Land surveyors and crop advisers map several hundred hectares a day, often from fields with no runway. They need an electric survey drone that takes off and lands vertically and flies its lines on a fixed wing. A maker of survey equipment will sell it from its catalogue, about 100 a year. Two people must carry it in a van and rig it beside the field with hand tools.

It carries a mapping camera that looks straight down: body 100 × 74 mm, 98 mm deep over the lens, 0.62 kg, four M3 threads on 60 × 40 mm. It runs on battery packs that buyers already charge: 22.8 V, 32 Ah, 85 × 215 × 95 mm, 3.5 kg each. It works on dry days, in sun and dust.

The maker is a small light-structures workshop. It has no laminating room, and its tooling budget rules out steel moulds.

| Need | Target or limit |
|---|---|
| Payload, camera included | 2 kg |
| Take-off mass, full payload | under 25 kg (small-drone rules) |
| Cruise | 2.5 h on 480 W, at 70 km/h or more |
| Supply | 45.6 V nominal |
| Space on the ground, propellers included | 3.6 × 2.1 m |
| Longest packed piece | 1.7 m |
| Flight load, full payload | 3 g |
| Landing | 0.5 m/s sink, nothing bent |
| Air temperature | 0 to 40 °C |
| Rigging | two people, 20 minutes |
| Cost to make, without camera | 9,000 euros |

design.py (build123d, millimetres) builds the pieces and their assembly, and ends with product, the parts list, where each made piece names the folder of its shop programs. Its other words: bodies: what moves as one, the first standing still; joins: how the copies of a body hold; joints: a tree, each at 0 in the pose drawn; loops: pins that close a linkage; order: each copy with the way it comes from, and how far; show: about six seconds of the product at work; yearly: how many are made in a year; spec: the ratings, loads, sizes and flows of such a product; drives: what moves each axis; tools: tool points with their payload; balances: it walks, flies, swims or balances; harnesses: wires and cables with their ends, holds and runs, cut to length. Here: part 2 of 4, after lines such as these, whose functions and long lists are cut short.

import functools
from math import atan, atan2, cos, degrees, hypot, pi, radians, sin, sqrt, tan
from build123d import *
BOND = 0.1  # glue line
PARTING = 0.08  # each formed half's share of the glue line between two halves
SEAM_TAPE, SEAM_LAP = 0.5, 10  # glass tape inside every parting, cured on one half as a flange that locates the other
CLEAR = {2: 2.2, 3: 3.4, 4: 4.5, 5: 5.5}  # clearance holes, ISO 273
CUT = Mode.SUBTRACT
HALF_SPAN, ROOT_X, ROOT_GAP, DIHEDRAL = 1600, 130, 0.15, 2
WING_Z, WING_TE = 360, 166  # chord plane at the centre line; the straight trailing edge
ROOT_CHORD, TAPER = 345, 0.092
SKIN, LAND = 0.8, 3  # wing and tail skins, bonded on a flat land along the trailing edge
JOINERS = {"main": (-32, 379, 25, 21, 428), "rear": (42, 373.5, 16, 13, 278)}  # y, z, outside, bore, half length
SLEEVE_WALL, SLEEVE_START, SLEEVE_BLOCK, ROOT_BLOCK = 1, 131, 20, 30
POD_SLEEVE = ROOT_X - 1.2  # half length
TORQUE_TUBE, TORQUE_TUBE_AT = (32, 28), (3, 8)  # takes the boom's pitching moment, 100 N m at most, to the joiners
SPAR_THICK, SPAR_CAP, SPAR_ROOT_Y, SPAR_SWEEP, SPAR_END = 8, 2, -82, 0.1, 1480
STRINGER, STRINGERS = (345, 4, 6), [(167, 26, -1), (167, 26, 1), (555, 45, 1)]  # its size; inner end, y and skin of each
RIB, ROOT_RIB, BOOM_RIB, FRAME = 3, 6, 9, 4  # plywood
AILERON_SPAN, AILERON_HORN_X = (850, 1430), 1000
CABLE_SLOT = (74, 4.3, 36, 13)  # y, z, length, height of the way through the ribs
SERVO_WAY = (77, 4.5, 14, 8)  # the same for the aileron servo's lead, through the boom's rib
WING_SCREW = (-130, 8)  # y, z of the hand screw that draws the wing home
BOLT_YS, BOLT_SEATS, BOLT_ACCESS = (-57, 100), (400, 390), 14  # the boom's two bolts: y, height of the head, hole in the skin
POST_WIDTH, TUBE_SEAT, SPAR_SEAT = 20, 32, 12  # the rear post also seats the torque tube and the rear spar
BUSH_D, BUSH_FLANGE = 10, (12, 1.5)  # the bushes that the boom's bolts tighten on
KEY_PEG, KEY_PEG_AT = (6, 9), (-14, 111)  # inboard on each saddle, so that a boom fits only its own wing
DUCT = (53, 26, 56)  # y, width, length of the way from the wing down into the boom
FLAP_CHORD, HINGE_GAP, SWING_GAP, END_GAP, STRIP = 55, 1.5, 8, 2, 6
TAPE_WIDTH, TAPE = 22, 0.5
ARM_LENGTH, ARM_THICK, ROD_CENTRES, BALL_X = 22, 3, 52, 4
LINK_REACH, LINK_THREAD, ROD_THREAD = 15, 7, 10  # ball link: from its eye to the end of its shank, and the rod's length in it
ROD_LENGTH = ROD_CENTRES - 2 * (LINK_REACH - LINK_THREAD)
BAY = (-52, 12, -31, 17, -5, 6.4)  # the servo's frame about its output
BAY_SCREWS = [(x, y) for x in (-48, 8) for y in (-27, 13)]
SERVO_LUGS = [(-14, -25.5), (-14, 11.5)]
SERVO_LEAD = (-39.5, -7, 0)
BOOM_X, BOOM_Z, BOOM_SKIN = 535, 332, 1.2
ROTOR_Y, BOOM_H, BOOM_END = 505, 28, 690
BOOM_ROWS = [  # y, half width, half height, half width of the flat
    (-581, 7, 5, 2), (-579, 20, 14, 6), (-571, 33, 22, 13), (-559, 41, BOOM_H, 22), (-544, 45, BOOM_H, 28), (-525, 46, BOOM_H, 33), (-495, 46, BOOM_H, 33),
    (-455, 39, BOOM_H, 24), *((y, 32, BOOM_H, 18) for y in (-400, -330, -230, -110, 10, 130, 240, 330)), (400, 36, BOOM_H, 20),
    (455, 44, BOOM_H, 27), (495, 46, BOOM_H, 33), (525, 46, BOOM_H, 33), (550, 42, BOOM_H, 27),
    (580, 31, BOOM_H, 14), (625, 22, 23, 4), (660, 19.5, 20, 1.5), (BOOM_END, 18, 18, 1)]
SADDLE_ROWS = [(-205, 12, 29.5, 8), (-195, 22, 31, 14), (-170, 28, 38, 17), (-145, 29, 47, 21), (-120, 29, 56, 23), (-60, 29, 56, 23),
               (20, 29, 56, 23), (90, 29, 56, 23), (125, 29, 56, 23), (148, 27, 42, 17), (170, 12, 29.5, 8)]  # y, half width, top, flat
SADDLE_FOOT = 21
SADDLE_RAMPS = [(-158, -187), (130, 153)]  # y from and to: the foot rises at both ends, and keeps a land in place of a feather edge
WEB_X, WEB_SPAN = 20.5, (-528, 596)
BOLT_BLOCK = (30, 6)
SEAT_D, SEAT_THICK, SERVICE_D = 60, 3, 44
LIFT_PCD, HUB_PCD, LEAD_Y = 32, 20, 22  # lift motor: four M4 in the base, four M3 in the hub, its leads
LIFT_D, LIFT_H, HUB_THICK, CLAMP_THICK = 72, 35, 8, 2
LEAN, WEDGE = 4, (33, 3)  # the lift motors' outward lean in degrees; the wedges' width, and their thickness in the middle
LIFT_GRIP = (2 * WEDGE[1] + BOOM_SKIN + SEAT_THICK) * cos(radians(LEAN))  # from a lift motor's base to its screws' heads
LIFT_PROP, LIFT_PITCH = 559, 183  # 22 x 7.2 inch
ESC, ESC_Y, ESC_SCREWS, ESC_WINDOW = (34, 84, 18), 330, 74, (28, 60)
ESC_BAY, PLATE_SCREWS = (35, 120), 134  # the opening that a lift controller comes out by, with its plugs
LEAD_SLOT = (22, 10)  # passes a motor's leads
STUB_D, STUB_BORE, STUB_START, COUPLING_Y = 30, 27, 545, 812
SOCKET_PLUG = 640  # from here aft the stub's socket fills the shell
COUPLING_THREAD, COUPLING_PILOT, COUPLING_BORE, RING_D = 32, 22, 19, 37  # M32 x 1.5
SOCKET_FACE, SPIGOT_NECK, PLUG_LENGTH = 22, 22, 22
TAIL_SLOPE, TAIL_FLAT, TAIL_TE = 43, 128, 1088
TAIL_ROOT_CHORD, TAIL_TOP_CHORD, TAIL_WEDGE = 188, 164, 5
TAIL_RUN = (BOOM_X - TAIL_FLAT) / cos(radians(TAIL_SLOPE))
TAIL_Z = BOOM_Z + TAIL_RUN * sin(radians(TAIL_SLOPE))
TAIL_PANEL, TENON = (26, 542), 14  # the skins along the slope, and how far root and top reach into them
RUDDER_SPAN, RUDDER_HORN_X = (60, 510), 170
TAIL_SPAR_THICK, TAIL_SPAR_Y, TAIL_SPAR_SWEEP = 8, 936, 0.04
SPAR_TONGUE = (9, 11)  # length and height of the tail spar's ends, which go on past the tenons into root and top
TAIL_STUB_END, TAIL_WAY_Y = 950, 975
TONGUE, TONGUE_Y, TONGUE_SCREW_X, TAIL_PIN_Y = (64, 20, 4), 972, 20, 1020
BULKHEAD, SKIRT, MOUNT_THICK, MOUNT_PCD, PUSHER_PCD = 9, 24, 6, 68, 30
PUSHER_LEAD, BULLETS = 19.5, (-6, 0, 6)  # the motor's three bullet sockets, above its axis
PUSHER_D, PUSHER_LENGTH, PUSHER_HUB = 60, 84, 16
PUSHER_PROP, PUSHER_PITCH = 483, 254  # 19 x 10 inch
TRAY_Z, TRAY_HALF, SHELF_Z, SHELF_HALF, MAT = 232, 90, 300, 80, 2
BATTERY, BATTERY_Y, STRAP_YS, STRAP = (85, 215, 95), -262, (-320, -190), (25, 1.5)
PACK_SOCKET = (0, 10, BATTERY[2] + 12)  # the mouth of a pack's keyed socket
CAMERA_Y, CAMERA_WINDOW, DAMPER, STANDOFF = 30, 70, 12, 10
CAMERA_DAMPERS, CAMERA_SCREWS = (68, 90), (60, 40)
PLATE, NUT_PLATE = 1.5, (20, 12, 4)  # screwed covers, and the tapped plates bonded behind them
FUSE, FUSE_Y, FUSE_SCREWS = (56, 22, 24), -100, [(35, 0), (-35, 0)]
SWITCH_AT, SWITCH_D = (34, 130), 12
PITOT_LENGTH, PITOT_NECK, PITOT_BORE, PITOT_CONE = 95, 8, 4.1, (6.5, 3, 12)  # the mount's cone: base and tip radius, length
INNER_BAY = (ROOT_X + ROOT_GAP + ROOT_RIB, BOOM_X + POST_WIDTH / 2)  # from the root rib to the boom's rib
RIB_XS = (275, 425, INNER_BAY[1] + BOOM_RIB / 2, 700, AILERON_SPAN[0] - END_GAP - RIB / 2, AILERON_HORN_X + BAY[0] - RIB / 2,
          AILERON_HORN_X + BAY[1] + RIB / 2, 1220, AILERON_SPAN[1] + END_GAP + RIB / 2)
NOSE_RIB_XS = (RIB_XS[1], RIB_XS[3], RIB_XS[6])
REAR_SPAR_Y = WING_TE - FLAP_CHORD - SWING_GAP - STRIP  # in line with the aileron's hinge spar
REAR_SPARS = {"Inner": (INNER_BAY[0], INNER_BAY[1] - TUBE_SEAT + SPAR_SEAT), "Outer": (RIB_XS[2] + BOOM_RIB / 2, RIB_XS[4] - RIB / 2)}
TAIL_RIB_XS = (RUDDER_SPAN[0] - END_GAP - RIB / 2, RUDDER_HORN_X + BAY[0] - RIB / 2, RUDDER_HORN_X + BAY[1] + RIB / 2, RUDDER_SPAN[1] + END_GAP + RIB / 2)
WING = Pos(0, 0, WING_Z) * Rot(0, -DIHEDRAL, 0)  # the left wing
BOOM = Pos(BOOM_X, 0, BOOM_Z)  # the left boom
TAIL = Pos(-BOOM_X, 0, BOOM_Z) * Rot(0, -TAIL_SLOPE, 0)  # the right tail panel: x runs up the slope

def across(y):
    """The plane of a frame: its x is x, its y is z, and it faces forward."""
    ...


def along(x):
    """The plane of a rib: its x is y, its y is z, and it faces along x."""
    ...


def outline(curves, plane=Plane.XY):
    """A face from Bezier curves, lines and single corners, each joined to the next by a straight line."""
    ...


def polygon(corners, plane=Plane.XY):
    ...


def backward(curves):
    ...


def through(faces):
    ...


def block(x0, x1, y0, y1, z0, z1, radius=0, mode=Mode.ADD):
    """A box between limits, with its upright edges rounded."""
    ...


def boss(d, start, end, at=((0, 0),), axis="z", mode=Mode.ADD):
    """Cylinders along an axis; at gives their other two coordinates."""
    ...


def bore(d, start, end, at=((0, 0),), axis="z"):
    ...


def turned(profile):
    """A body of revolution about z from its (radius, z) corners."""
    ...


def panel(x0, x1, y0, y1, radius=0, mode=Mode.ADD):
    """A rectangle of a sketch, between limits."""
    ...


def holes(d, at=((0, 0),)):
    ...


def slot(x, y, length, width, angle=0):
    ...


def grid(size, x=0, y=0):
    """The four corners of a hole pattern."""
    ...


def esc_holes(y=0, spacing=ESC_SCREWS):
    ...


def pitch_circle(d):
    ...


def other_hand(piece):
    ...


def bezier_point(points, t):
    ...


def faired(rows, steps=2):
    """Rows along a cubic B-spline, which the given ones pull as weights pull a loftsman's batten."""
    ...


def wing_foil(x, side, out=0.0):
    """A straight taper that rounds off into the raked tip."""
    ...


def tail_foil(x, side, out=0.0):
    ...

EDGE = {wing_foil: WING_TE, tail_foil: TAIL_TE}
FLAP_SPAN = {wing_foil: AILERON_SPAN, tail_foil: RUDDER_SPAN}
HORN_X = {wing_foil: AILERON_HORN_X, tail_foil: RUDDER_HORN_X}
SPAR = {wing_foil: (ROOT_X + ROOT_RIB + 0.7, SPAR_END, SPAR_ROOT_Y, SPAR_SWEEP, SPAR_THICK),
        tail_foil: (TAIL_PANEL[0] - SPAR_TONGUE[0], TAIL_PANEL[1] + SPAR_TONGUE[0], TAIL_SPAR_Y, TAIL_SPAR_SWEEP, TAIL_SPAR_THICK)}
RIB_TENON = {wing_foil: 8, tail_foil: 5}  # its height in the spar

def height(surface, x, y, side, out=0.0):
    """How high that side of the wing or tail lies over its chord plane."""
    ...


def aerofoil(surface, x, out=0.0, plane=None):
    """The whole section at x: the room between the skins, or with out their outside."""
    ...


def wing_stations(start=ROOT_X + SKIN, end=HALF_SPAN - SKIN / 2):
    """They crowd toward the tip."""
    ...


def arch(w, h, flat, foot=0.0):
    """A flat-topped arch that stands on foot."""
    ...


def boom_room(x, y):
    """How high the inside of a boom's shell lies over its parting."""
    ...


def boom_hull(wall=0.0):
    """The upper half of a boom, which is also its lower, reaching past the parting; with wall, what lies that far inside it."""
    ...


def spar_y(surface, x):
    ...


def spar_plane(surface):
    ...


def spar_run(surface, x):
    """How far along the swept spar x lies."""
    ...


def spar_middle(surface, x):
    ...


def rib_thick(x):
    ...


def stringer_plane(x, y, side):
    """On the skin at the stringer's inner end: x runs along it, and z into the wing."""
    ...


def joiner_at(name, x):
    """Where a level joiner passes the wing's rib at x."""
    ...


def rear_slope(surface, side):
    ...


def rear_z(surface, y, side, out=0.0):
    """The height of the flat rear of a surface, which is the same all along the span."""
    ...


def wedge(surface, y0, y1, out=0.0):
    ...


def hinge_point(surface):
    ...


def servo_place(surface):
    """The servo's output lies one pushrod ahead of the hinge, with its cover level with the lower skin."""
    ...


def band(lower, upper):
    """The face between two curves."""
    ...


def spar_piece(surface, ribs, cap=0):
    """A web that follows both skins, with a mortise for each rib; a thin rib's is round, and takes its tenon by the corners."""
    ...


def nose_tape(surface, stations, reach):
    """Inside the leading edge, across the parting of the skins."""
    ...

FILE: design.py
def make_wing_tape():
    return nose_tape(wing_foil, wing_stations(INNER_BAY[0] + 1, HALF_SPAN - 25), 0.3)


def make_tail_tape():
    return nose_tape(tail_foil, (TAIL_PANEL[0] + TENON + 1, TAIL_PANEL[1] - TENON - 1), 0.4)


def make_stringer():
    with BuildPart() as part:
        Box(*STRINGER, align=(Align.MIN, Align.CENTER, Align.MIN))
    return part.part


def rear_spar_piece(name):
    start, end = REAR_SPARS[name]
    with BuildPart() as part:
        extrude(polygon(strip_section(wing_foil, True), Plane.YZ), (end - start - BOND) / 2, both=True)
    return part.part


def make_inner_rear_spar():
    return rear_spar_piece("Inner")


def make_outer_rear_spar():
    return rear_spar_piece("Outer")


def make_wing_spar():
    return spar_piece(wing_foil, RIB_XS[:-1], SPAR_CAP + BOND / 2)


def make_tail_spar():
    return spar_piece(tail_foil, TAIL_RIB_XS)


def make_wing_root_rib():
    x = ROOT_X + ROOT_GAP + ROOT_RIB / 2
    with BuildPart() as part:
        with BuildSketch():
            add(aerofoil(wing_foil, x + ROOT_RIB / 2, -BOND, Plane.XY))
            panel(WING_TE - 16, WING_TE, -20, 20, mode=CUT)
            for name, (_, _, d, *_) in JOINERS.items():
                holes(d + 2 * SLEEVE_WALL + 0.3, [joiner_at(name, x)])
            holes(6.6, [WING_SCREW])
            slot(*CABLE_SLOT)
        extrude(amount=ROOT_RIB / 2, both=True)
    return part.part


def rib_tenon(surface, x, sense):
    """Reaches halfway through the spar, from behind (1) or from ahead (-1)."""
    y, z, half = spar_y(surface, x), spar_middle(surface, x), RIB_TENON[surface] / 2
    panel(*sorted((y + sense * BOND, y + sense * SPAR[surface][4])), z - half, z + half)


def rib_piece(surface, x):
    """From the main spar back to the rear spar or the trailing edge."""
    thick, spars = rib_thick(x), [FLAP_SPAN[surface], *(REAR_SPARS.values() if surface is wing_foil else ())]
    front = spar_y(surface, x + thick / 2) + SPAR[surface][4] / 2 + BOND / 2
    rear = EDGE[surface] - (FLAP_CHORD + SWING_GAP + STRIP if any(start < x < end for start, end in spars) else 14)
    with BuildPart() as part:
        with BuildSketch():
            add(aerofoil(surface, x + thick / 2, -BOND, Plane.XY))
            panel(front, rear, -40, 40, mode=Mode.INTERSECT)
            if x != RIB_XS[-1]:  # the tip rib lies against the hinge spar's end, where the main spar is too low for a mortise
                rib_tenon(surface, x, 1)
            if surface is tail_foil:
                slot(TAIL_WAY_Y + 10 * (x > RUDDER_SPAN[1]), 0, 26, 8)
            else:
                wing_rib_openings(x)
        extrude(amount=thick / 2, both=True)
    return part.part


def wing_rib_openings(x):
    if x < BOOM_X:
        slot(*CABLE_SLOT)
        holes(TORQUE_TUBE[0] + 0.25, [TORQUE_TUBE_AT])
        for name, (_, _, d, _, length) in JOINERS.items():
            if x < length:
                holes(d + 2 * SLEEVE_WALL + 0.25, [joiner_at(name, x)])
    elif x == RIB_XS[2]:
        slot(*SERVO_WAY)
    elif x < AILERON_SPAN[1]:
        slot(spar_y(wing_foil, x) + 47, 3.5, 44, 14 if x < AILERON_HORN_X else 8)
    for start, y, side in STRINGERS:
        if start < x < start + STRINGER[0]:
            lean = stringer_plane(start, y, side).y_dir
            with Locations((y, height(wing_foil, x, y, side, -BOND))):
                Rectangle(STRINGER[1] + 3 * BOND, 2 * STRINGER[2] + 4 * BOND, rotation=degrees(atan(lean.Z / lean.Y)), mode=CUT)


def nose_rib_piece(x):
    with BuildPart() as part:
        with BuildSketch():
            add(aerofoil(wing_foil, x + RIB / 2, -BOND, Plane.XY))
            panel(spar_y(wing_foil, x - RIB / 2) - SPAR_THICK / 2 - BOND / 2, WING_TE, -40, 40, mode=CUT)
            slot(spar_y(wing_foil, x) - 34, 7, 40, 16)
            rib_tenon(wing_foil, x, -1)
            panel(WING_TE - ROOT_CHORD, bezier_point(wing_foil(x, 1)[0], 0.32)[0], -40, 40, mode=CUT)  # clears the seam's tape
        extrude(amount=RIB / 2, both=True)
    return part.part


def make_wing_rib_1():
    return rib_piece(wing_foil, RIB_XS[0])


def make_wing_rib_2():
    return rib_piece(wing_foil, RIB_XS[1])


def make_wing_rib_3():
    return rib_piece(wing_foil, RIB_XS[2])


def make_wing_rib_4():
    return rib_piece(wing_foil, RIB_XS[3])


def make_wing_rib_5():
    return rib_piece(wing_foil, RIB_XS[4])


def make_wing_rib_6():
    return rib_piece(wing_foil, RIB_XS[5])


def make_wing_rib_7():
    return rib_piece(wing_foil, RIB_XS[6])


def make_wing_rib_8():
    return rib_piece(wing_foil, RIB_XS[7])


def make_wing_rib_9():
    return rib_piece(wing_foil, RIB_XS[8])


def make_nose_rib_1():
    return nose_rib_piece(NOSE_RIB_XS[0])


def make_nose_rib_2():
    return nose_rib_piece(NOSE_RIB_XS[1])


def make_nose_rib_3():
    return nose_rib_piece(NOSE_RIB_XS[2])


def make_tail_rib_1():
    return rib_piece(tail_foil, TAIL_RIB_XS[0])


def make_tail_rib_2():
    return rib_piece(tail_foil, TAIL_RIB_XS[1])


def make_tail_rib_3():
    return rib_piece(tail_foil, TAIL_RIB_XS[2])


def make_tail_rib_4():
    return rib_piece(tail_foil, TAIL_RIB_XS[3])


def bush_seat(k):
    with Locations(WING.inverse() * Pos(BOOM_X, BOLT_YS[k], BOLT_SEATS[k] - BUSH_FLANGE[1])):
        bore(BUSH_FLANGE[0] + 0.6, 0, 20)
        bore(BUSH_D + 2 * BOND, -50, 0)


def make_front_post_left():
    """Fills the wing round the front boom bolt, against the spar."""
    x0, x1, y = INNER_BAY[1] - POST_WIDTH, INNER_BAY[1], BOLT_YS[0]
    with BuildPart() as part:
        loft([aerofoil(wing_foil, x, -BOND) for x in (x0, x1)])
        block(x0, x1, y - 12, y + 16, -40, 40, mode=Mode.INTERSECT)
        split(bisect_by=spar_plane(wing_foil).offset(SPAR_THICK / 2 + BOND / 2))
        bush_seat(0)
    return part.part


def make_front_post_right():
    return other_hand(make_front_post_left())


def make_rear_post_left():
    """Lies along the boom's rib, and ties the rear bolt to the rear spar, the torque tube and the main spar."""
    x0, x1 = INNER_BAY[1] - TUBE_SEAT, INNER_BAY[1]
    with BuildPart() as part:
        loft([aerofoil(wing_foil, x, -BOND) for x in (x0, x1)])
        split(bisect_by=across(KEY_PEG_AT[1] + 7))
        split(bisect_by=spar_plane(wing_foil).offset(-SPAR_THICK / 2 - BOND / 2), keep=Keep.BOTTOM)
        bore(TORQUE_TUBE[0] + 2 * BOND, x0, x1, [TORQUE_TUBE_AT], "x")
        bore(16, x0, x1 - 3, [(TORQUE_TUBE_AT[0] - 28, TORQUE_TUBE_AT[1])], "x")
        block(x0 - 9, x1 - 3, DUCT[0] - DUCT[2] / 2, REAR_SPAR_Y - 7, -40, 40, 8, CUT)
        with BuildSketch(along(x1)):
            with Locations(SERVO_WAY[:2]):
                SlotOverall(*SERVO_WAY[2:])
        extrude(amount=-8, mode=CUT)
        block(x0 - 1, x0 + SPAR_SEAT, REAR_SPAR_Y - BOND, REAR_SPAR_Y + STRIP + BOND, -40, 40, mode=CUT)
        bush_seat(1)
        with Locations(key_peg_place()):
            bore(KEY_PEG[0] + 1.4, -2, KEY_PEG[1] + 1)
    return part.part


def key_peg_place():
    """On the outside of the lower skin."""
    x, y = BOOM_X + KEY_PEG_AT[0], KEY_PEG_AT[1]
    return Pos(x, y, rear_z(wing_foil, y, -1, SKIN))


def bush_piece(k):
    """Runs from the bolt's head down to the boom's bolt block, so that only metal is clamped; its end dowels the saddle."""
    length, r, (flange, thick) = BOLT_SEATS[k] - BOOM_Z - BOOM_H + BOOM_SKIN + 2 * BOND, BUSH_D / 2, BUSH_FLANGE
    with BuildPart() as part:
        turned([(CLEAR[5] / 2, -length), (r - 0.5, -length), (r, 0.5 - length), (r, -thick), (flange / 2, -thick), (flange / 2, 0), (CLEAR[5] / 2, 0)])
    return part.part


def make_front_bolt_bush():
    return bush_piece(0)


def make_rear_bolt_bush():
    return bush_piece(1)


def make_rear_post_right():
    return other_hand(make_rear_post_left())


@functools.cache
def sleeve_block(inner):
    """Takes the main joiner's prying force from an end of its sleeve into the spar; the inner one also ties the torque tube to both sleeves."""
    x0, x1 = (INNER_BAY[0], INNER_BAY[0] + ROOT_BLOCK) if inner else (RIB_XS[1] - RIB / 2 - SLEEVE_BLOCK, RIB_XS[1] - RIB / 2)
    sleeves = list(JOINERS.values())[:1 + inner]
    with BuildPart() as part:
        loft([aerofoil(wing_foil, x, -BOND) for x in (x0, x1)])
        split(bisect_by=across(sleeves[-1][0] + sleeves[-1][2] / 2 + 5))
        split(bisect_by=spar_plane(wing_foil).offset(-SPAR_THICK / 2 - BOND / 2), keep=Keep.BOTTOM)
        for y, z, d, *_ in sleeves:
            with Locations(WING.inverse()):
                bore(d + 2 * SLEEVE_WALL + 2 * BOND, x0 - 5, x1 + 5, [(y, z)], "x")
        if inner:
            bore(TORQUE_TUBE[0] + 2 * BOND, x0, x1, [TORQUE_TUBE_AT], "x")
            bore(22, x0, x1, [(sleeves[0][0] - 28, 10)], "x")
    return part.part


def make_inner_sleeve_block_left():
    return sleeve_block(True)


def make_inner_sleeve_block_right():
    return other_hand(sleeve_block(True))


def make_outer_sleeve_block_left():
    return sleeve_block(False)


def make_outer_sleeve_block_right():
    return other_hand(sleeve_block(False))


def tube(d, inner, length):
    with BuildPart() as part:
        boss(d, 0, length)
        bore(inner, 0, length)
        chamfer(part.edges().filter_by(GeomType.CIRCLE), 0.3)
    return part.part


def joiner_piece(name):
    _, _, d, inner, half = JOINERS[name]
    return tube(d, inner, 2 * half)


def sleeve_piece(name):
    _, _, d, _, half = JOINERS[name]
    return tube(d + 2 * SLEEVE_WALL, d + 0.1, half + 0.5 + RIB - SLEEVE_START)


def pod_sleeve_piece(name):
    d = JOINERS[name][2]
    return tube(d + 2 * SLEEVE_WALL, d + 0.1, 2 * POD_SLEEVE)


def make_torque_tube():
    return tube(*TORQUE_TUBE, int(INNER_BAY[1] - INNER_BAY[0]))


def stop_piece(name):
    with BuildPart() as part:
        Cylinder(JOINERS[name][2] / 2, RIB)
    return part.part


def make_main_joiner():
    return joiner_piece("main")


def make_rear_joiner():
    return joiner_piece("rear")


def make_main_sleeve():
    return sleeve_piece("main")


def make_rear_sleeve():
    return sleeve_piece("rear")


def make_main_sleeve_stop():
    return stop_piece("main")


def make_rear_sleeve_stop():
    return stop_piece("rear")


def spar_socket():
    """The tail spar's way through a tenon, and the pocket for its tongue beyond."""
    length, half = spar_run(tail_foil, SPAR[tail_foil][1]), TAIL_SPAR_THICK / 2 + BOND
    with BuildPart() as part:
        for inset, high in ((-0.3, SPAR_TONGUE[1] / 2 + BOND), (SPAR_TONGUE[0] + 0.3, 15)):
            extrude(polygon([(inset, -high), (length - inset, -high), (length - inset, high), (inset, high)], spar_plane(tail_foil)), half, both=True)
    return part.part


def make_tail_root():
    """The fairing on the stub tube, with a tenon for the skins and a way for the servo's lead."""
    nose, start = TAIL_TE - TAIL_ROOT_CHORD - 6, TAIL_PANEL[0]
    r = STUB_D / 2 + 2.5
    with BuildPart() as part:
        revolve(outline([[(0, nose), (r - 1.2, nose)], [(r - 1.2, nose), (r, nose + 3), (r, nose + 12)],
                         [(r, TAIL_STUB_END), (r, TAIL_TE - 70), (r - 5, TAIL_TE - 25), (3, TAIL_TE + 2)], [(0, TAIL_TE + 2)]], Plane.XY.rotated((0, 180, 0))), Axis.Y)
        loft([aerofoil(tail_foil, x, SKIN) for x in (1, start)])
        loft([tenon_section(x) for x in (start, start + TENON)])
        bore(STUB_D + 2 * BOND, nose, TAIL_STUB_END, axis="y")
        with Locations(Pos(0, TAIL_STUB_END, 0) * Rot(-90, 0, 0)):
            Cone(STUB_BORE / 2, 10, 85, align=(Align.CENTER, Align.CENTER, Align.MIN), mode=CUT)
        with BuildSketch(along(0)):
            with Locations((TAIL_WAY_Y + 2, 0)):
                SlotOverall(48, 10)
        extrude(amount=start + TENON, mode=CUT)
        add(spar_socket(), mode=CUT)
    return part.part


def tenon_section(x, out=-BOND, plane=None, short=22):
    """The tail's section, cut off short of its thin trailing edge."""
    upper, lower = (tail_foil(x, side, out)[:2] + [[(TAIL_TE - short, rear_z(tail_foil, TAIL_TE - short, side, out))]] for side in (1, -1))
    return outline(lower + backward(upper), plane or along(x))


@functools.cache
def tail_top():
    """The right half of the flat top, with the knee and the tenon for the sloping panel."""
    slope = Pos(0, 0, -TAIL_Z) * TAIL
    on_slope = lambda x: Plane(slope * along(x).location)
    end, half, wall = TAIL_PANEL[1], radians(TAIL_SLOPE / 2), -0.5
    mitre = Plane((-TAIL_FLAT, 0, 0), x_dir=(0, 1, 0), z_dir=(cos(half), 0, sin(half)))
    knee = lambda face, start, stop: (through([face(on_slope(start)), face(on_slope(TAIL_RUN + 10))]).split(mitre, Keep.BOTTOM)
                                      + through([face(along(-TAIL_FLAT - 10)), face(along(stop))]).split(mitre, Keep.TOP))
    length, width, thick = TONGUE
    with BuildPart() as part:
        add(knee(lambda plane: aerofoil(tail_foil, end, SKIN, plane), end, 0))
        loft([tenon_section(x, plane=on_slope(x)) for x in (end - TENON, end)])
        add(knee(lambda plane: tenon_section(end, wall, plane), end + 2, -2), mode=CUT)
        with BuildSketch(on_slope(end - TENON)):
            with Locations((TAIL_WAY_Y + 15, 0)):
                SlotOverall(44, 8)
        extrude(amount=TENON + 3, mode=CUT)
        with Locations(slope * Pos(end + 6, spar_y(tail_foil, end), 0)):
            Box(11, TAIL_SPAR_THICK + 7, 14.8)
        with Locations(slope):
            add(spar_socket(), mode=CUT)
        block(-length / 2 - 3, -1, TONGUE_Y - width / 2 - 2, TONGUE_Y + width / 2 + 2, -7.6, 7.6)
        block(-length / 2 - 0.5, 0, TONGUE_Y - width / 2 - BOND, TONGUE_Y + width / 2 + BOND, -thick / 2 - BOND, thick / 2 + BOND, mode=CUT)
        boss(8, -14, -1, [(TAIL_PIN_Y, 0)], "x")
        bore(4.2, -12.5, 0, [(TAIL_PIN_Y, 0)], "x")
        bore(7, -3, 0, [(TAIL_PIN_Y - 20, 0), (TONGUE_Y - 24, 0)], "x")  # powder runs out here
    return part.part


def make_tail_top_right():
    return tail_top()


def make_tail_top_left():
    with BuildPart() as part:
        mirror(tail_top(), about=Plane.YZ)
        bore(CLEAR[3], -10, 4, [(TONGUE_SCREW_X, TONGUE_Y)])
        bore(6.5, -10, -5.5, [(TONGUE_SCREW_X, TONGUE_Y)])
    return part.part


def make_tail_tongue():
    with BuildPart() as part:
        with BuildSketch():
            RectangleRounded(*TONGUE[:2], 4)
            holes(3, [(TONGUE_SCREW_X, 0)])
        extrude(amount=TONGUE[2] / 2, both=True)
    return part.part


# ---------------------------------------------------------------- control surfaces and their linkage
def flap_length(surface):
    return FLAP_SPAN[surface][1] - FLAP_SPAN[surface][0]


def flap_skin_width(surface, side):
    """The upper skin runs on over the lower to the trailing edge."""
    return (FLAP_CHORD - LAND * (side < 0)) / cos(radians(rear_slope(surface, side)))


def flap_skin_piece(surface, side):
    with BuildPart() as part:
        with BuildSketch():
            panel(0, flap_length(surface), 0, flap_skin_width(surface, side))
            if side < 0:
                x = HORN_X[surface] - FLAP_SPAN[surface][0]
                panel(x - ARM_THICK / 2 - BOND, x + ARM_THICK / 2 + BOND, 0, STRIP + 17, mode=CUT)
        extrude(amount=SKIN / 2, both=True)
    return part.part


def strip_section(surface, fixed):
    """The bevelled spar ahead of the hinge, or the one behind it, about its own front face."""
    y = EDGE[surface] - FLAP_CHORD - fixed * (SWING_GAP + STRIP)
    return [(u - y, z) for u, z in wedge(surface, y, y + STRIP, -BOND / 2)]


def strip_piece(surface, fixed):
    with BuildPart() as part:
        extrude(polygon(strip_section(surface, fixed), Plane.YZ), flap_length(surface) / 2 + fixed * END_GAP, both=True)
    return part.part


def flap_rib_piece(surface):
    y = EDGE[surface] - FLAP_CHORD
    with BuildPart() as part:
        with BuildSketch():
            Polygon(*[(u - y, z) for u, z in wedge(surface, y + STRIP, EDGE[surface] - 14, -BOND / 2)], align=None)
        extrude(amount=RIB / 2, both=True)
    return part.part


def horn_piece(surface):
    """A rib of the control surface, whose lug carries the ball link one arm's length under the hinge."""
    y, pivot = EDGE[surface] - FLAP_CHORD, hinge_point(surface) - Vector(0, 0, ARM_LENGTH)
    a, b, c, d = wedge(surface, y + STRIP, EDGE[surface] - 20, -BOND / 2)
    corners = [a, (y + STRIP, a[1] - 1.5), (pivot.Y, pivot.Z + 4), (pivot.Y, pivot.Z - 4), (y + 4, pivot.Z - 4), (y + STRIP + 16, rear_z(surface, y + STRIP + 16, -1, -BOND / 2)), b, c, d]
    with BuildPart() as part:
        with BuildSketch():
            Polygon(*[(u - pivot.Y, z - pivot.Z) for u, z in corners], align=None)
            Circle(4)
            holes(2)
        extrude(amount=ARM_THICK / 2, both=True)
    return part.part


def hinge_piece(surface):
    with BuildPart() as part:
        Box(flap_length(surface), TAPE_WIDTH, TAPE)
    return part.part


def make_aileron_upper_skin():
    return flap_skin_piece(wing_foil, 1)


def make_aileron_lower_skin():
    return flap_skin_piece(wing_foil, -1)


def make_aileron_spar():
    return strip_piece(wing_foil, fixed=False)


def make_aileron_hinge_spar():
    return strip_piece(wing_foil, fixed=True)


def make_aileron_rib():
    return flap_rib_piece(wing_foil)


def make_aileron_horn():
    return horn_piece(wing_foil)


def make_aileron_hinge():
    return hinge_piece(wing_foil)


def make_ruddervator_upper_skin():
    return flap_skin_piece(tail_foil, 1)


def make_ruddervator_lower_skin():
    return flap_skin_piece(tail_foil, -1)


def make_ruddervator_spar():
    return strip_piece(tail_foil, fixed=False)


def make_ruddervator_hinge_spar():
    return strip_piece(tail_foil, fixed=True)


def make_ruddervator_rib():
    return flap_rib_piece(tail_foil)


def make_ruddervator_horn():
    return horn_piece(tail_foil)


def make_ruddervator_hinge():
    return hinge_piece(tail_foil)

def make_servo_frame_a():
    x0, x1, y0, y1, z0, z1 = BAY
    with BuildPart() as part:
        block(*BAY, 2.5)
        block(x0 + 1.5, x1 - 1.5, y0 + 1.5, y1 - 1.5, z0, z1 - 1.2, 1, CUT)
        for x, y in BAY_SCREWS:
            block(x - 3, x + 3, y - 3, y + 3, z0, z1, 1)
        for x, y in SERVO_LUGS:
            block(x - 4, x + 4, y - 3 - 1.5 * (y < 0), y + 3 + 1.5 * (y > 0), 1, z1)
        bore(1.7, z0, z1, BAY_SCREWS + SERVO_LUGS)
        block(x0, x0 + 2, SERVO_LEAD[1] - 8, SERVO_LEAD[1] + 8, -3, z1 - 1.2, mode=CUT)
    return part.part


def make_servo_frame_b():
    return other_hand(make_servo_frame_a())


def make_servo_cover():
    with BuildPart() as part:
        with BuildSketch():
            panel(*BAY[:4], 2.5)
            holes(2.4, BAY_SCREWS)
            slot(0, 0, 19, 5, 90)
        extrude(amount=SKIN / 2, both=True)
    return part.part


def make_pushrod():
    with BuildPart() as part:
        boss(2.5, 0, ROD_LENGTH)
    return part.part


# ---------------------------------------------------------------- booms
def boom_openings(side):
    """Above: motor screws and leads, bolts and cables. Below: the ways to the motor screws, and the controllers' bays."""
    with BuildSketch() as sketch:
        for end in (-1, 1):
            if side > 0:
                with Locations(*[(x, y + end * ROTOR_Y) for x, y in pitch_circle(LIFT_PCD)]):
                    Circle(3)
                with Locations((0, BOLT_YS[end > 0])):
                    Circle(BUSH_D / 2 + 0.5)
                with Locations((0, end * (ROTOR_Y - LEAD_Y))):
                    RectangleRounded(*LEAD_SLOT, 2.5)
            else:
                with Locations((0, end * ROTOR_Y)):
                    RectangleRounded(38, SERVICE_D, 6)  # as wide as the webs allow: the motor screws come in at a slant
                with Locations((0, end * ESC_Y)):
                    RectangleRounded(*ESC_BAY, 6)
                with Locations(*esc_holes(end * ESC_Y, PLATE_SCREWS)):
                    Circle(CLEAR[3] / 2)
        if side > 0:
            with Locations((0, DUCT[0])):
                RectangleRounded(*DUCT[1:], 8)
    return sketch.sketch


def boom_shell(side):
    with BuildPart() as part:
        add(boom_hull())
        add(boom_hull(BOOM_SKIN), mode=CUT)
        split(bisect_by=Plane.XY.offset(PARTING))
        extrude(boom_openings(side), BOOM_H + 5, mode=CUT)
    return part.part


def make_boom_upper_shell():
    return boom_shell(1)


def make_boom_lower_shell():
    return boom_shell(-1)


WEB_PITCH = 55
WEB_HOLES = [y for y in range(-8 * WEB_PITCH, 9 * WEB_PITCH, WEB_PITCH) if all(abs(y - bolt) > 30 for bolt in BOLT_YS)]


def make_boom_web():
    """Follows the shell from the front motor to the stub's socket."""
    (start, end), seat = WEB_SPAN, BOOM_H - BOOM_SKIN - SEAT_THICK
    upper = [(y, boom_room(WEB_X + RIB / 2, y)) for y in (start + (end - start) * k / 100 for k in range(101))]
    with BuildPart() as part:
        with BuildSketch():
            add(band([(y, -z) for y, z in upper], upper))
            for y in (-ROTOR_Y, ROTOR_Y):
                panel(y - SEAT_D / 2, y + SEAT_D / 2, seat, BOOM_H, mode=CUT)
            for y in WEB_HOLES:
                slot(y, 0, 40, 24)
        extrude(amount=RIB / 2, both=True)
    return part.part


def make_bolt_block():
    with BuildPart() as part:
        with BuildSketch():
            Rectangle(2 * WEB_X - RIB - BOND, BOLT_BLOCK[0])
            holes(6.6)
            holes(18, [(0, end * 20) for end in (-1, 1)])
        extrude(amount=BOLT_BLOCK[1] / 2, both=True)
    return part.part


def make_motor_seat():
    with BuildPart() as part:
        with BuildSketch():
            Circle(SEAT_D / 2)
            holes(CLEAR[5], pitch_circle(LIFT_PCD))  # the motor's M4 screws pass at a slant
            holes(16)
            panel(-LEAD_SLOT[0] / 2, LEAD_SLOT[0] / 2, LEAD_Y - LEAD_SLOT[1] / 2, SEAT_D, 2.5, CUT)
        extrude(amount=SEAT_THICK / 2, both=True)
    return part.part


def make_motor_wedge():
    """Leans a lift motor toward the wedge's own x; its twin under the seat keeps the screws' heads square."""
    half, fall = WEDGE[0] / 2, WEDGE[0] / 2 * tan(radians(LEAN))
    with BuildPart() as part:
        extrude(polygon([(-half, 0), (half, 0), (half, WEDGE[1] - fall), (-half, WEDGE[1] + fall)], Plane.XZ), half, both=True)
        fillet(part.edges().filter_by(Axis.Z), 3)
        with Locations(Pos(0, 0, -(BOOM_SKIN + SEAT_THICK) / 2) * Rot(0, LEAN, 0)):
            bore(CLEAR[4], 0, 12, pitch_circle(LIFT_PCD))
            bore(16, 0, 12)
    return part.part


def make_controller_plate():
    with BuildPart() as part:
        with BuildSketch():
            RectangleRounded(ESC_BAY[0] + 5, PLATE_SCREWS + 12, 8)
            RectangleRounded(*ESC_WINDOW, 2.5, mode=CUT)
            holes(CLEAR[3], esc_holes() + esc_holes(0, PLATE_SCREWS))
        extrude(amount=PLATE)
    return part.part


def make_propeller_clamp():
    with BuildPart() as part:
        with BuildSketch():
            Circle(15)
            holes(CLEAR[3], pitch_circle(HUB_PCD))
            holes(6)
        extrude(amount=CLAMP_THICK / 2, both=True)
    return part.part


@functools.cache
def make_saddle_left():
    """Fairs the boom into the wing's underside, and sets it level under the dihedral."""
    def underside(x):
        curves = wing_foil(x, -1, SKIN + 2 * BOND)
        curves[0][:2] = wing_foil(x, -1, SKIN + 1)[0][:2]  # relieved at the leading edge
        return outline(curves + [[(WING_TE + 20, curves[-1][-1][1]), (WING_TE + 20, 30)], [(curves[0][0][0], 30)]], along(x))

    with BuildPart() as part:
        loft([outline(arch(w, h, flat, SADDLE_FOOT), across(y)) for y, w, h, flat in faired(SADDLE_ROWS)])
        _, w, h, flat = BOOM_ROWS[10]
        extrude(outline(arch(w + 0.3, h + BOND / 2, flat + 0.6, -3), across(200)), 420, dir=(0, -1, 0), mode=CUT)
        for start, end in SADDLE_RAMPS:
            extrude(polygon([(start, SADDLE_FOOT), (end, BOOM_H), (2 * end, BOOM_H), (2 * end, 0), (start, 0)], Plane.YZ), 40, both=True, mode=CUT)
        add(through([underside(BOOM_X - 40), underside(BOOM_X + 40)]).moved(BOOM.inverse() * WING), mode=CUT)
        for y0, y1 in ((-124, BOLT_YS[0] - 12), (BOLT_YS[0] + 12, BOLT_YS[1] - 12)):
            block(-23, 23, y0, y1, BOOM_H + 1.3, 70, 6, CUT)
        block(-DUCT[1] / 2, DUCT[1] / 2, DUCT[0] - DUCT[2] / 2, DUCT[0] + DUCT[2] / 2, 0, 70, 8, CUT)
        bore(BUSH_D + 0.4, 0, 70, [(0, y) for y in BOLT_YS])
        with Locations((BOOM.inverse() * WING * key_peg_place()).position):
            boss(KEY_PEG[0], -2, KEY_PEG[1] - 1)
            with Locations((0, 0, KEY_PEG[1] - 0.5)):
                Cone(KEY_PEG[0] / 2, KEY_PEG[0] / 2 - 1, 1)
    return part.part


def make_saddle_right():
    return other_hand(make_saddle_left())


def make_stub_socket():
    """A sleeve for the stub tube: two cheeks are bonded between the webs, and a plug fills the boom's end."""
    front, half = STUB_START - 3, WEB_X - RIB / 2 - BOND
    with BuildPart() as part:
        add(boom_hull(BOOM_SKIN + BOND))
        block(-40, 40, SOCKET_PLUG, BOOM_END, 0, 40, mode=Mode.INTERSECT)
        mirror(about=Plane.XY)
        boss(STUB_D + 3, front, SOCKET_PLUG, axis="y")
        block(-half, half, front, WEB_SPAN[1], -9, 9)
        block(-half, half, front, front + 3, -18, 18)
        for side in (1, -1):
            block(*sorted((side * (half - 2), side * half)), front, WEB_SPAN[1], -16, 16)
        bore(STUB_D + 2 * BOND, STUB_START, BOOM_END, axis="y")
        bore(STUB_BORE, front, STUB_START, axis="y")
    return part.part


def make_boom_tape():
    with BuildPart() as part:
        block(0, 50, BOOM_ROWS[2][0], SOCKET_PLUG - 1, 0, SEAM_LAP - 2)
        add(boom_hull(BOOM_SKIN + BOND), mode=Mode.INTERSECT)
        add(boom_hull(BOOM_SKIN + BOND + SEAM_TAPE), mode=CUT)
        mirror(about=Plane.XY)
    return part.part


def make_boom_stub():
    return tube(STUB_D, STUB_BORE, COUPLING_Y - SOCKET_FACE - STUB_START)


def make_tail_stub():
    return tube(STUB_D, STUB_BORE, TAIL_STUB_END - COUPLING_Y - SPIGOT_NECK)


# The tail coupling, as (radius, z) with z aft from the face where socket and spigot meet
PLUG_R, THREAD_R, PILOT_R, WAY_R = (STUB_BORE - BOND) / 2, COUPLING_THREAD / 2, COUPLING_PILOT / 2, COUPLING_BORE / 2
PILOT_LENGTH, THREAD_LENGTH, RELIEF, FLANGE, FLANGE_R = 20, 10, 3, 3, 15.1
PILOT_PLAY, RING_PLAY = 0.03, 0.15  # a side
LIP_R, LIP_LEAD = 13.8, (0.3, 0.7)  # the ring's lip squeezes the O-ring by 13%, and has a lead-in for it
O_RING, GROOVE = (25, 1.5), (3.5, 5.5)  # under the ring's lip, where its friction keeps the ring from shaking loose
SOCKET_PROFILE = [(PILOT_R + 0.5, 0), (THREAD_R - 1, 0), (THREAD_R, -1), (THREAD_R, -THREAD_LENGTH), (THREAD_R - 1.2, -THREAD_LENGTH),
                  (THREAD_R - 1.2, -THREAD_LENGTH - RELIEF), (THREAD_R, -THREAD_LENGTH - RELIEF), (THREAD_R, -SOCKET_FACE), (PLUG_R, -SOCKET_FACE),
                  (PLUG_R, 0.5 - SOCKET_FACE - PLUG_LENGTH), (PLUG_R - 0.5, -SOCKET_FACE - PLUG_LENGTH), (PILOT_R, -SOCKET_FACE - PLUG_LENGTH), (PILOT_R, -0.5)]
SPIGOT_PROFILE = [(WAY_R, -PILOT_LENGTH), (PILOT_R - PILOT_PLAY - 0.5, -PILOT_LENGTH), (PILOT_R - PILOT_PLAY, 0.5 - PILOT_LENGTH), (PILOT_R - PILOT_PLAY, 0), (FLANGE_R, 0), (FLANGE_R, FLANGE),
                  (PLUG_R, FLANGE), (PLUG_R, GROOVE[0]), (O_RING[0] / 2, GROOVE[0]), (O_RING[0] / 2, GROOVE[1]), (PLUG_R, GROOVE[1]),
                  (PLUG_R, SPIGOT_NECK + PLUG_LENGTH - 0.5), (PLUG_R - 0.5, SPIGOT_NECK + PLUG_LENGTH), (WAY_R, SPIGOT_NECK + PLUG_LENGTH)]
RING_PROFILE = [(THREAD_R, -THREAD_LENGTH), (RING_D / 2 - 0.5, -THREAD_LENGTH), (RING_D / 2, 0.5 - THREAD_LENGTH), (RING_D / 2, 2 * FLANGE - 0.5), (RING_D / 2 - 0.5, 2 * FLANGE),
                (LIP_R, 2 * FLANGE), (LIP_R, FLANGE + LIP_LEAD[1]), (LIP_R + LIP_LEAD[0], FLANGE), (THREAD_R + RING_PLAY, FLANGE), (THREAD_R + RING_PLAY, -1), (THREAD_R, -1)]


def make_coupling_socket():
    with BuildPart() as part:
        turned(SOCKET_PROFILE)
    return part.part


def make_coupling_spigot():
    with BuildPart() as part:
        turned(SPIGOT_PROFILE)
    return part.part


def make_coupling_ring():
    with BuildPart() as part:
        turned(RING_PROFILE)
    return part.part


# ---------------------------------------------------------------- bought drives
SOCKETS = {  # mouth, way out, row of pins
    "Camera": ((12, 37, -22), (0, 1, 0), (1, 0, 0)), "Satellite receiver": ((0, -30, 5), (0, -1, 0), (1, 0, 0)), "Airspeed sensor": ((-4, 12, 7), (0, 1, 0), (1, 0, 0)),
    "Telemetry radio": ((0, -8, 13), (0, 0, 1), (1, 0, 0)), "Pilot receiver": ((0, -6, 10), (0, 0, 1), (1, 0, 0))}


def socket(mouth, out, row, size=(6.4, 4.4, 3)):
    """The pocket for a plug; JST GH unless a size is given."""
    with Locations(Plane(mouth, x_dir=row, z_dir=out)):
        Box(size[0], size[1], 2 * size[2], mode=CUT)


def stator(d, length, shaft, pcd, teeth):
    """An outrunner's base, bearing tube and wound stator."""
    with BuildPart() as part:
        turned([(shaft / 2 + 0.05, 0), (d / 2 - 7, 0), (d / 2 - 1, 5), (d / 2 - 1, 8), (d / 4 + 4, 8), (d / 4 + 4, length - 5), (shaft / 2 + 0.05, length - 5)])
        with BuildSketch(Plane.XY.offset(10)):
            with PolarLocations(3 * d / 8 - 1, teeth):
                Rectangle(d / 4 - 6, 1.7 * d / teeth)
        extrude(amount=length - 16)
        bore(shaft + 4, 0, 4)
        bore(4, 0, 8, pitch_circle(pcd))
    return part.part


def bell(d, length, shaft, hub_d, hub_end):
    """An outrunner's magnet bell with its cooling windows, and the shaft with its retaining ring."""
    with BuildPart() as part:
        turned([(0, 2), (shaft / 2 + 1.5, 2), (shaft / 2 + 1.5, 3.9), (shaft / 2, 3.9), (shaft / 2, length - 4.9), (shaft / 2 + 3, length - 4.9), (shaft / 2 + 3, length - 2.5),
                (d / 2 - 3.5, length - 4), (d / 2 - 3.5, 9), (d / 2, 9), (d / 2, length - 3), (d / 2 - 2, length - 1), (hub_d / 2, length), (hub_d / 2, hub_end), (0, hub_end)])
        with BuildSketch(Plane.XY.offset(length - 4.5)):
            with PolarLocations((d + hub_d) / 4 - 2, 6):
                SlotOverall(d / 4, d / 7, rotation=90)
        extrude(amount=5, mode=CUT)
    return part.part


def make_lift_motor_base():
    return stator(LIFT_D, LIFT_H - 3, 10, LIFT_PCD, 24)


def make_lift_motor_bell():
    with BuildPart() as part:
        add(bell(LIFT_D, LIFT_H - 3, 10, 30, LIFT_H))
        turned([(LIFT_D / 2 - 6, LIFT_H - 5), (LIFT_D / 2 - 1.5, LIFT_H - 5), (LIFT_D / 2 - 3, LIFT_H - 2.5), (LIFT_D / 2 - 6, LIFT_H - 2.5)])  # the raised rim round its top
        boss(10, LIFT_H, LIFT_H + 6)
        chamfer(part.edges().sort_by(Axis.Z)[-1], 0.5)
        bore(3, LIFT_H - 7, LIFT_H, pitch_circle(HUB_PCD))
    return part.part


def make_pusher_motor_base():
    with BuildPart() as part:
        add(stator(PUSHER_D, PUSHER_LENGTH - 18, 8, PUSHER_PCD, 12))
        bore(4, 0, 7, [(x, -PUSHER_LEAD) for x in BULLETS])
    return part.part


def make_pusher_motor_bell():
    with BuildPart() as part:
        add(bell(PUSHER_D, PUSHER_LENGTH - 18, 8, 24, PUSHER_LENGTH))
        boss(8, PUSHER_LENGTH, PUSHER_LENGTH + PUSHER_HUB + 14)
        chamfer(part.edges().sort_by(Axis.Z)[-1], 0.8)
    return part.part


LIFT_BLADE = [(0.04, 18, 0.32), (0.1, 24, 0.21), (0.2, 42, 0.13), (0.33, 52, 0.1), (0.5, 48, 0.09), (0.7, 38, 0.08), (0.87, 27, 0.08), (0.96, 18, 0.08), (1, 8, 0.1)]  # share of the radius, chord, thickness
PUSHER_BLADE = [(0.04, 19, 0.6), (0.11, 21, 0.45), (0.2, 30, 0.24), (0.35, 38, 0.15), (0.5, 38, 0.12), (0.7, 31, 0.1), (0.87, 21, 0.1), (0.96, 14, 0.1), (1, 7, 0.12)]


def propeller(d, pitch, stations, hub):
    """Two twisted blades along y, which blow toward -z when they turn anticlockwise."""
    sections = []
    for share, chord, thick in stations:
        r, t = share * d / 2, chord * thick
        angle = degrees(atan(pitch / (2 * pi * max(r, d / 8)))) * min(1, share / 0.2)
        curves = [[(0.45 * chord, 0), (0.45 * chord, 0.9 * t), (-0.15 * chord, 0.8 * t), (-0.55 * chord, 0.2)], [(-0.55 * chord, -0.2), (-0.15 * chord, -0.3 * t), (0.45 * chord, -0.7 * t), (0.45 * chord, 0)]]
        sections.append(Pos(0, r, 0) * Rot(0, angle, 0) * outline([[(-x, z) for x, z in curve] for curve in curves], Plane.XZ))
    with BuildPart() as part:
        boss(32, 0, hub)
        with Locations((0, 0, hub / 2)), PolarLocations(0, 2):
            add(through(sections))
    return part.part


@functools.cache
def make_lift_propeller_ccw():
    with BuildPart() as part:
        add(propeller(LIFT_PROP, LIFT_PITCH, LIFT_BLADE, HUB_THICK))
        bore(10.1, -1, HUB_THICK + 1)
        bore(3.2, -1, HUB_THICK + 1, pitch_circle(HUB_PCD))
    return part.part


def make_lift_propeller_cw():
    return other_hand(make_lift_propeller_ccw())


def make_pusher_propeller():
    with BuildPart() as part:
        add(propeller(PUSHER_PROP, PUSHER_PITCH, PUSHER_BLADE, PUSHER_HUB))
        bore(8.1, -1, PUSHER_HUB + 1)
    return part.part


ESC_SOCKETS = {"XT60": (5, (14.4, 7, 8)), "XT90": (4.5, (19.8, 8.8, 10)), "JST GH 2": (-11, (4, 4.4, 3))}  # at the supply's end: x, pocket
XT_PINS = {"XT60": (3.5, 7.2), "XT90": (4.5, 10.9)}  # diameter and pitch
ESC_SOCKET_Z = 12


def controller(fins, plug):
    """A speed controller's case, with a finned heat sink from z = fins[0] to fins[1]."""
    with BuildPart() as part:
        block(-ESC[0] / 2, ESC[0] / 2, -ESC[1] / 2, ESC[1] / 2, 0, ESC[2], 3)
        with Locations((0, 0, sum(fins) / 2)), GridLocations(4, 0, 7, 1):
            Box(1.4, ESC_WINDOW[1] - 4, fins[1] - fins[0])
        bore(3, 0, 7, esc_holes())
        for x, size in (ESC_SOCKETS[plug], ESC_SOCKETS["JST GH 2"]):
            socket((x, ESC[1] / 2, ESC_SOCKET_Z), (0, 1, 0), (1, 0, 0), size)
        (x, pocket), (pin, pitch) = ESC_SOCKETS[plug], XT_PINS[plug]
        boss(pin, ESC[1] / 2 - pocket[2], ESC[1] / 2, [(x + side * pitch / 2, ESC_SOCKET_Z) for side in (1, -1)], "y")
        bore(4, -ESC[1] / 2, 8 - ESC[1] / 2, [(x, ESC_SOCKET_Z) for x in BULLETS], "y")
    return part.part


def make_lift_controller():
    return controller((-6, 0), "XT60")


def make_pusher_controller():
    return controller((ESC[2], ESC[2] + 10), "XT90")


def make_servo_case():
    with BuildPart() as part:
        block(SERVO_LEAD[0], -4.5, -22, 8, -5, 5, 1)
        for x, y in SERVO_LUGS:
            block(x - 3.5, x + 3.5, y - 3 - (y > 0), y + 3 + (y < 0), -1, 1)
        bore(2.4, -1, 1, SERVO_LUGS)
        bore(6.1, -10.5, -4.5, axis="x")
        socket(SERVO_LEAD, (-1, 0, 0), (0, 1, 0), (8, 4.7, 4.5))  # JST PH
    return part.part


def spline(d, mode=Mode.ADD):
    corners = [((d / 2 - 0.3 * (k % 2)) * cos(k * pi / 25), (d / 2 - 0.3 * (k % 2)) * sin(k * pi / 25)) for k in range(50)]
    extrude(polygon(corners, along(-4.2)), 3.7, dir=(1, 0, 0), mode=mode)


def make_servo_output():
    with BuildPart() as part:
        boss(6, -10.4, -4.2, axis="x")
        spline(5.9)
        bore(3, -6.5, -0.5, axis="x")
    return part.part


def make_servo_arm():
    with BuildPart() as part:
        with BuildSketch(Plane.YZ):
            Polygon((-4, 0), (-3, -ARM_LENGTH), (3, -ARM_LENGTH), (4, 0), align=None)
            with Locations((0, -ARM_LENGTH)):
                Circle(3)
        extrude(amount=ARM_THICK / 2, both=True)
        boss(8.6, -4, ARM_THICK / 2, axis="x")
        spline(5.96, CUT)
        bore(3.2, -0.5, 2, axis="x")
        bore(2, -2, 2, [(0, -ARM_LENGTH)], "x")
    return part.part


def make_link_ball():
    with BuildPart() as part:
        Sphere(2.4, rotation=(0, 90, 0))
        boss(3.2, ARM_THICK / 2 - BALL_X, BALL_X - ARM_THICK / 2, axis="x")
        bore(2.05, -3, 3, axis="x")
    return part.part


def make_link_socket():
    with BuildPart() as part:
        boss(7.4, -1.4, 1.4, axis="x")
        boss(4.4, 3, LINK_REACH, axis="y")
        Sphere(2.45, rotation=(0, 90, 0), mode=CUT)
        bore(2.5, LINK_REACH - LINK_THREAD - 2, LINK_REACH, axis="y")
    return part.part


# ---------------------------------------------------------------- bought equipment
def make_battery():
    with BuildPart() as part:
        Box(*BATTERY, align=(Align.CENTER, Align.CENTER, Align.MIN))
        fillet(part.edges().filter_by(Axis.Y), 4)
        block(-20, 20, PACK_SOCKET[1] - 34, PACK_SOCKET[1], BATTERY[2], PACK_SOCKET[2] + 10, 2)
        socket(PACK_SOCKET, (0, 1, 0), (1, 0, 0), (35.7, 16.2, 15))  # SB50
        block(-1, 1, PACK_SOCKET[1] - 16, PACK_SOCKET[1], PACK_SOCKET[2] - 9, PACK_SOCKET[2] + 9)  # the wall between its poles
        for x in (-8, 8):
            block(x - 3, x + 3, PACK_SOCKET[1] - 16, PACK_SOCKET[1] - 3, PACK_SOCKET[2] - 3, PACK_SOCKET[2])  # contacts
    return part.part


def make_battery_strap():
    half, top = BATTERY[0] + MAT / 2, FRAME + MAT + BATTERY[2]
    with BuildPart() as part:
        with BuildSketch() as sketch:
            panel(-half - STRAP[1], half + STRAP[1], -STRAP[1], top + STRAP[1], STRAP[1])
            panel(-half, half, 0, top, mode=CUT)
        extrude(amount=STRAP[0] / 2, both=True)
        block(20, 45, top + 1, top + 7, -15, 15)  # cam buckle
    return part.part


def make_main_fuse():
    with BuildPart() as part:
        block(-FUSE[0] / 2, FUSE[0] / 2, -FUSE[1] / 2, FUSE[1] / 2, 0, FUSE[2], 3)
        block(FUSE_SCREWS[1][0] - 5, FUSE_SCREWS[0][0] + 5, -6, 6, 0, 2, 3)
        bore(CLEAR[3], 0, 2, FUSE_SCREWS)
    return part.part


def make_camera():
    with BuildPart() as part:
        block(-50, 50, -37, 37, -44, 0, 5)
        turned([(0, -44), (31, -44), (31, -52), (29, -53), (29, -66), (31, -67), (31, -96), (30, -98), (25, -98), (22, -94), (0, -96)])
        bore(3, -6, 0, grid(CAMERA_SCREWS))
        socket(*SOCKETS["Camera"], (7.7, 4.4, 3))  # JST GH, five ways
        socket((41, -12, -44), (0, 0, -1), (0, 1, 0), (25, 3, 8))  # SD card slot, reached through the belly
        socket((41, 18, -44), (0, 0, -1), (0, 1, 0), (8.4, 2.6, 6.5))  # USB-C
    return part.part


def make_camera_plate():
    with BuildPart() as part:
        with BuildSketch():
            RectangleRounded(CAMERA_DAMPERS[0] + 18, CAMERA_DAMPERS[1] + 18, 9)
            holes(CLEAR[3], grid(CAMERA_DAMPERS) + grid(CAMERA_SCREWS))
            holes(36)
        extrude(amount=FRAME / 2, both=True)
    return part.part


def make_damper(waist):
    with BuildPart() as part:
        turned([(0, 0), (5, 0), (5, 2), (waist / 2, 5.5), (waist / 2, DAMPER - 5.5), (5, DAMPER - 2), (5, DAMPER), (0, DAMPER)])
        bore(3, 0, 5)
        bore(3, DAMPER - 5, DAMPER)
    return part.part


def make_standoff():
    with BuildPart() as part:
        with BuildSketch():
            RegularPolygon(2.75, 6, major_radius=False)
            holes(3)
        extrude(amount=STANDOFF)
    return part.part


def make_satellite_receiver():
    with BuildPart() as part:
        boss(60, 0, 17)
        fillet(part.edges().sort_by(Axis.Z)[-1], 6)
        socket(*SOCKETS["Satellite receiver"])
    return part.part


def make_telemetry_radio():
    with BuildPart() as part:
        block(-25, 25, -15, 15, 0, 13, 2)
        boss(8, 13, 52, [(14, 5)])  # stub aerial
        socket(*SOCKETS["Telemetry radio"])
    return part.part


def make_pilot_receiver():
    with BuildPart() as part:
        block(-20, 20, -12, 12, 0, 10, 2)
        boss(3, 10, 48, [(-12, 6), (12, 6)])  # aerials
        socket(*SOCKETS["Pilot receiver"], (5.2, 4.4, 3))
    return part.part


def make_airspeed_sensor():
    with BuildPart() as part:
        block(-11, 11, -12, 12, 0, 14, 2)
        boss(2.5, -18, -12, [(-4, 9), (4, 9)], "y")
        socket(*SOCKETS["Airspeed sensor"])
    return part.part


def make_pitot_tube():
    with BuildPart() as part:
        turned([(0, -PITOT_LENGTH), (2, -PITOT_LENGTH), (2, -3), (1, 0), (0.5, 0), (0.5, -12), (0, -12)])
        bore(0.8, -3, 3, [(0, -20)], "x")
        boss(2.5, -8, 0, [(0, 10 - PITOT_LENGTH)], "y")  # static nipple
    return part.part


def make_safety_switch():
    with BuildPart() as part:
        turned([(0, -4), (4, -4), (4, -2), (7, -2), (7.5, 0), (SWITCH_D / 2, 0), (SWITCH_D / 2, 12), (5, 12), (5, 18), (0, 18)])
    return part.part


# ---------------------------------------------------------------- standard parts
def hexagon(flats, z0, z1, mode=Mode.ADD):
    extrude(polygon([(flats / sqrt(3) * cos(k * pi / 3), flats / sqrt(3) * sin(k * pi / 3)) for k in range(6)], Plane.XY.offset(z0)), z1 - z0, dir=(0, 0, 1), mode=mode)


def cap_screw(d, length):
    """ISO 4762."""
    head, key = {2: (3.8, 1.5), 3: (5.5, 2.5), 4: (7, 3), 5: (8.5, 4)}[d]
    with BuildPart() as part:
        turned([(0, -length), (0.38 * d, -length), (d / 2, 0.12 * d - length), (d / 2, 0), (head / 2, 0), (head / 2, 0.9 * d), (0.45 * head, d), (0, d)])
        hexagon(key, 0.45 * d, d, CUT)
    return part.part


def button_screw(d, length):
    """ISO 7380."""
    with BuildPart() as part:
        turned([(0, -length), (0.38 * d, -length), (d / 2, 0.12 * d - length), (d / 2, 0), (0.95 * d, 0), (0.95 * d, 0.1 * d), (0.75 * d, 0.36 * d), (0.42 * d, 0.55 * d), (0, 0.55 * d)])
        hexagon({3: 2, 4: 2.5, 5: 3}[d], 0.2 * d, d, CUT)
    return part.part


def tapping_screw():
    """Pan head, 2.2 x 6.5."""
    with BuildPart() as part:
        turned([(0, -6.5), (0.2, -6.5), (1.1, -4.7), (1.1, 0), (2.1, 0), (2.1, 1.1), (1.4, 1.8), (0, 1.8)])
        block(-1.1, 1.1, -0.25, 0.25, 0.9, 2, mode=CUT)
        block(-0.25, 0.25, -1.1, 1.1, 0.9, 2, mode=CUT)
    return part.part


def thumb_screw(d, length, head, high):
    """DIN 653."""
    with BuildPart() as part:
        turned([(0, -length), (0.38 * d, -length), (d / 2, 0.12 * d - length), (d / 2, 0), (head / 2, 0), (head / 2, high - 0.5), (head / 2 - 0.5, high), (0, high)])
        bore(1.2, 0, high, [((head / 2 + 0.2) * cos(k * pi / 9), (head / 2 + 0.2) * sin(k * pi / 9)) for k in range(18)])
    return part.part


def make_lid_knob():
    """DIN 464 M4 x 12: the knurl stands on a collar, clear of the lid."""
    with BuildPart() as part:
        with Locations((0, 0, 6)):
            add(thumb_screw(4, 18, 16, 3.5))
        boss(8, 0, 6)
    return part.part


def washer(inner, d, thick):
    with BuildPart() as part:
        boss(d, 0, thick)
        bore(inner, 0, thick)
    return part.part


def make_propeller_nut():
    """ISO 7040 M8."""
    with BuildPart() as part:
        hexagon(13, 0, 6.8)
        turned([(0, 6.8), (6.1, 6.8), (5.2, 9.2), (0, 9.2)])
        bore(8, 0, 10)
    return part.part


def make_rod_nut():
    """ISO 4032 M2.5."""
    with BuildPart() as part:
        hexagon(5, 0, 2)
        bore(2.5, 0, 2)
    return part.part


def make_switch_nut():
    with BuildPart() as part:
        hexagon(14, 0, 2.5)
        bore(SWITCH_D, 0, 3)
    return part.part


def make_tee_nut():
    with BuildPart() as part:
        turned([(2.5, -1.2), (8.5, -1.2), (8.5, 0), (3.25, 0), (3.25, 5.8), (2.5, 5.8)])
    return part.part


def insert(length):
    """Knurled heat-set insert M4."""
    with BuildPart() as part:
        boss(5, -length, 0)
        bore(4, -length, 0)
    return part.part


def make_coupling_seal():
    with BuildPart() as part:
        Torus(sum(O_RING) / 2, O_RING[1] / 2)
    return part.part


def make_tail_pin():
    """ISO 2338, 4 x 24."""
    with BuildPart() as part:
        boss(4, 0, 24)
        chamfer(part.edges().filter_by(GeomType.CIRCLE), 0.4)
    return part.part


# ---------------------------------------------------------------- where the copies stand; of a pair the left one comes first
def opposite(place, flip="x"):
    """The place on the aircraft's other side, for a piece that is symmetric (or mirrored) along its own axis flip."""
    plane, image = Plane(place), lambda v: Vector(-v.X, v.Y, v.Z)
    return Plane(image(plane.origin), x_dir=image(plane.x_dir) * (-1 if flip == "x" else 1), z_dir=image(plane.z_dir) * (-1 if flip == "z" else 1)).location


def both(*left, flip="x"):
    return [*left, *(opposite(place, flip) for place in left)]


def on_panel(surface, *places, flip="x"):
    """Places given on the wing or on the tail panel, for both sides."""
    if surface is wing_foil:
        return both(*(WING * place for place in places), flip=flip)
    return [opposite(TAIL * place, flip) for place in places] + [TAIL * place for place in places]


def on_all_panels(places, flip="x"):
    """For the left and right aileron, then the left and right ruddervator."""
    return [place for surface in (wing_foil, tail_foil) for place in on_panel(surface, *places(surface), flip=flip)]


def on_servos(*places, flip="x"):
    return on_all_panels(lambda surface: [servo_place(surface) * place for place in places], flip)


def on_rotors(*places):
    """Left front, left rear, right front, right rear; z = 0 is the boom's top, and y points at the wing."""
    return [Pos(side * BOOM_X, end * ROTOR_Y, BOOM_Z + BOOM_H) * Rot(0, 0, 90 + 90 * end) * place for side in (1, -1) for end in (-1, 1) for place in places]


def on_motors(*places):
    """The same four on their leaning axes; z = 0 is the motor's base."""
    lean = {side: Pos(0, 0, -(BOOM_SKIN + SEAT_THICK) / 2) * Rot(0, side * LEAN, 0) * Pos(0, 0, LIFT_GRIP / 2) for side in (1, -1)}
    return [Pos(side * BOOM_X, end * ROTOR_Y, BOOM_Z + BOOM_H) * lean[side] * Rot(0, 0, 90 + 90 * end) * place for side in (1, -1) for end in (-1, 1) for place in places]
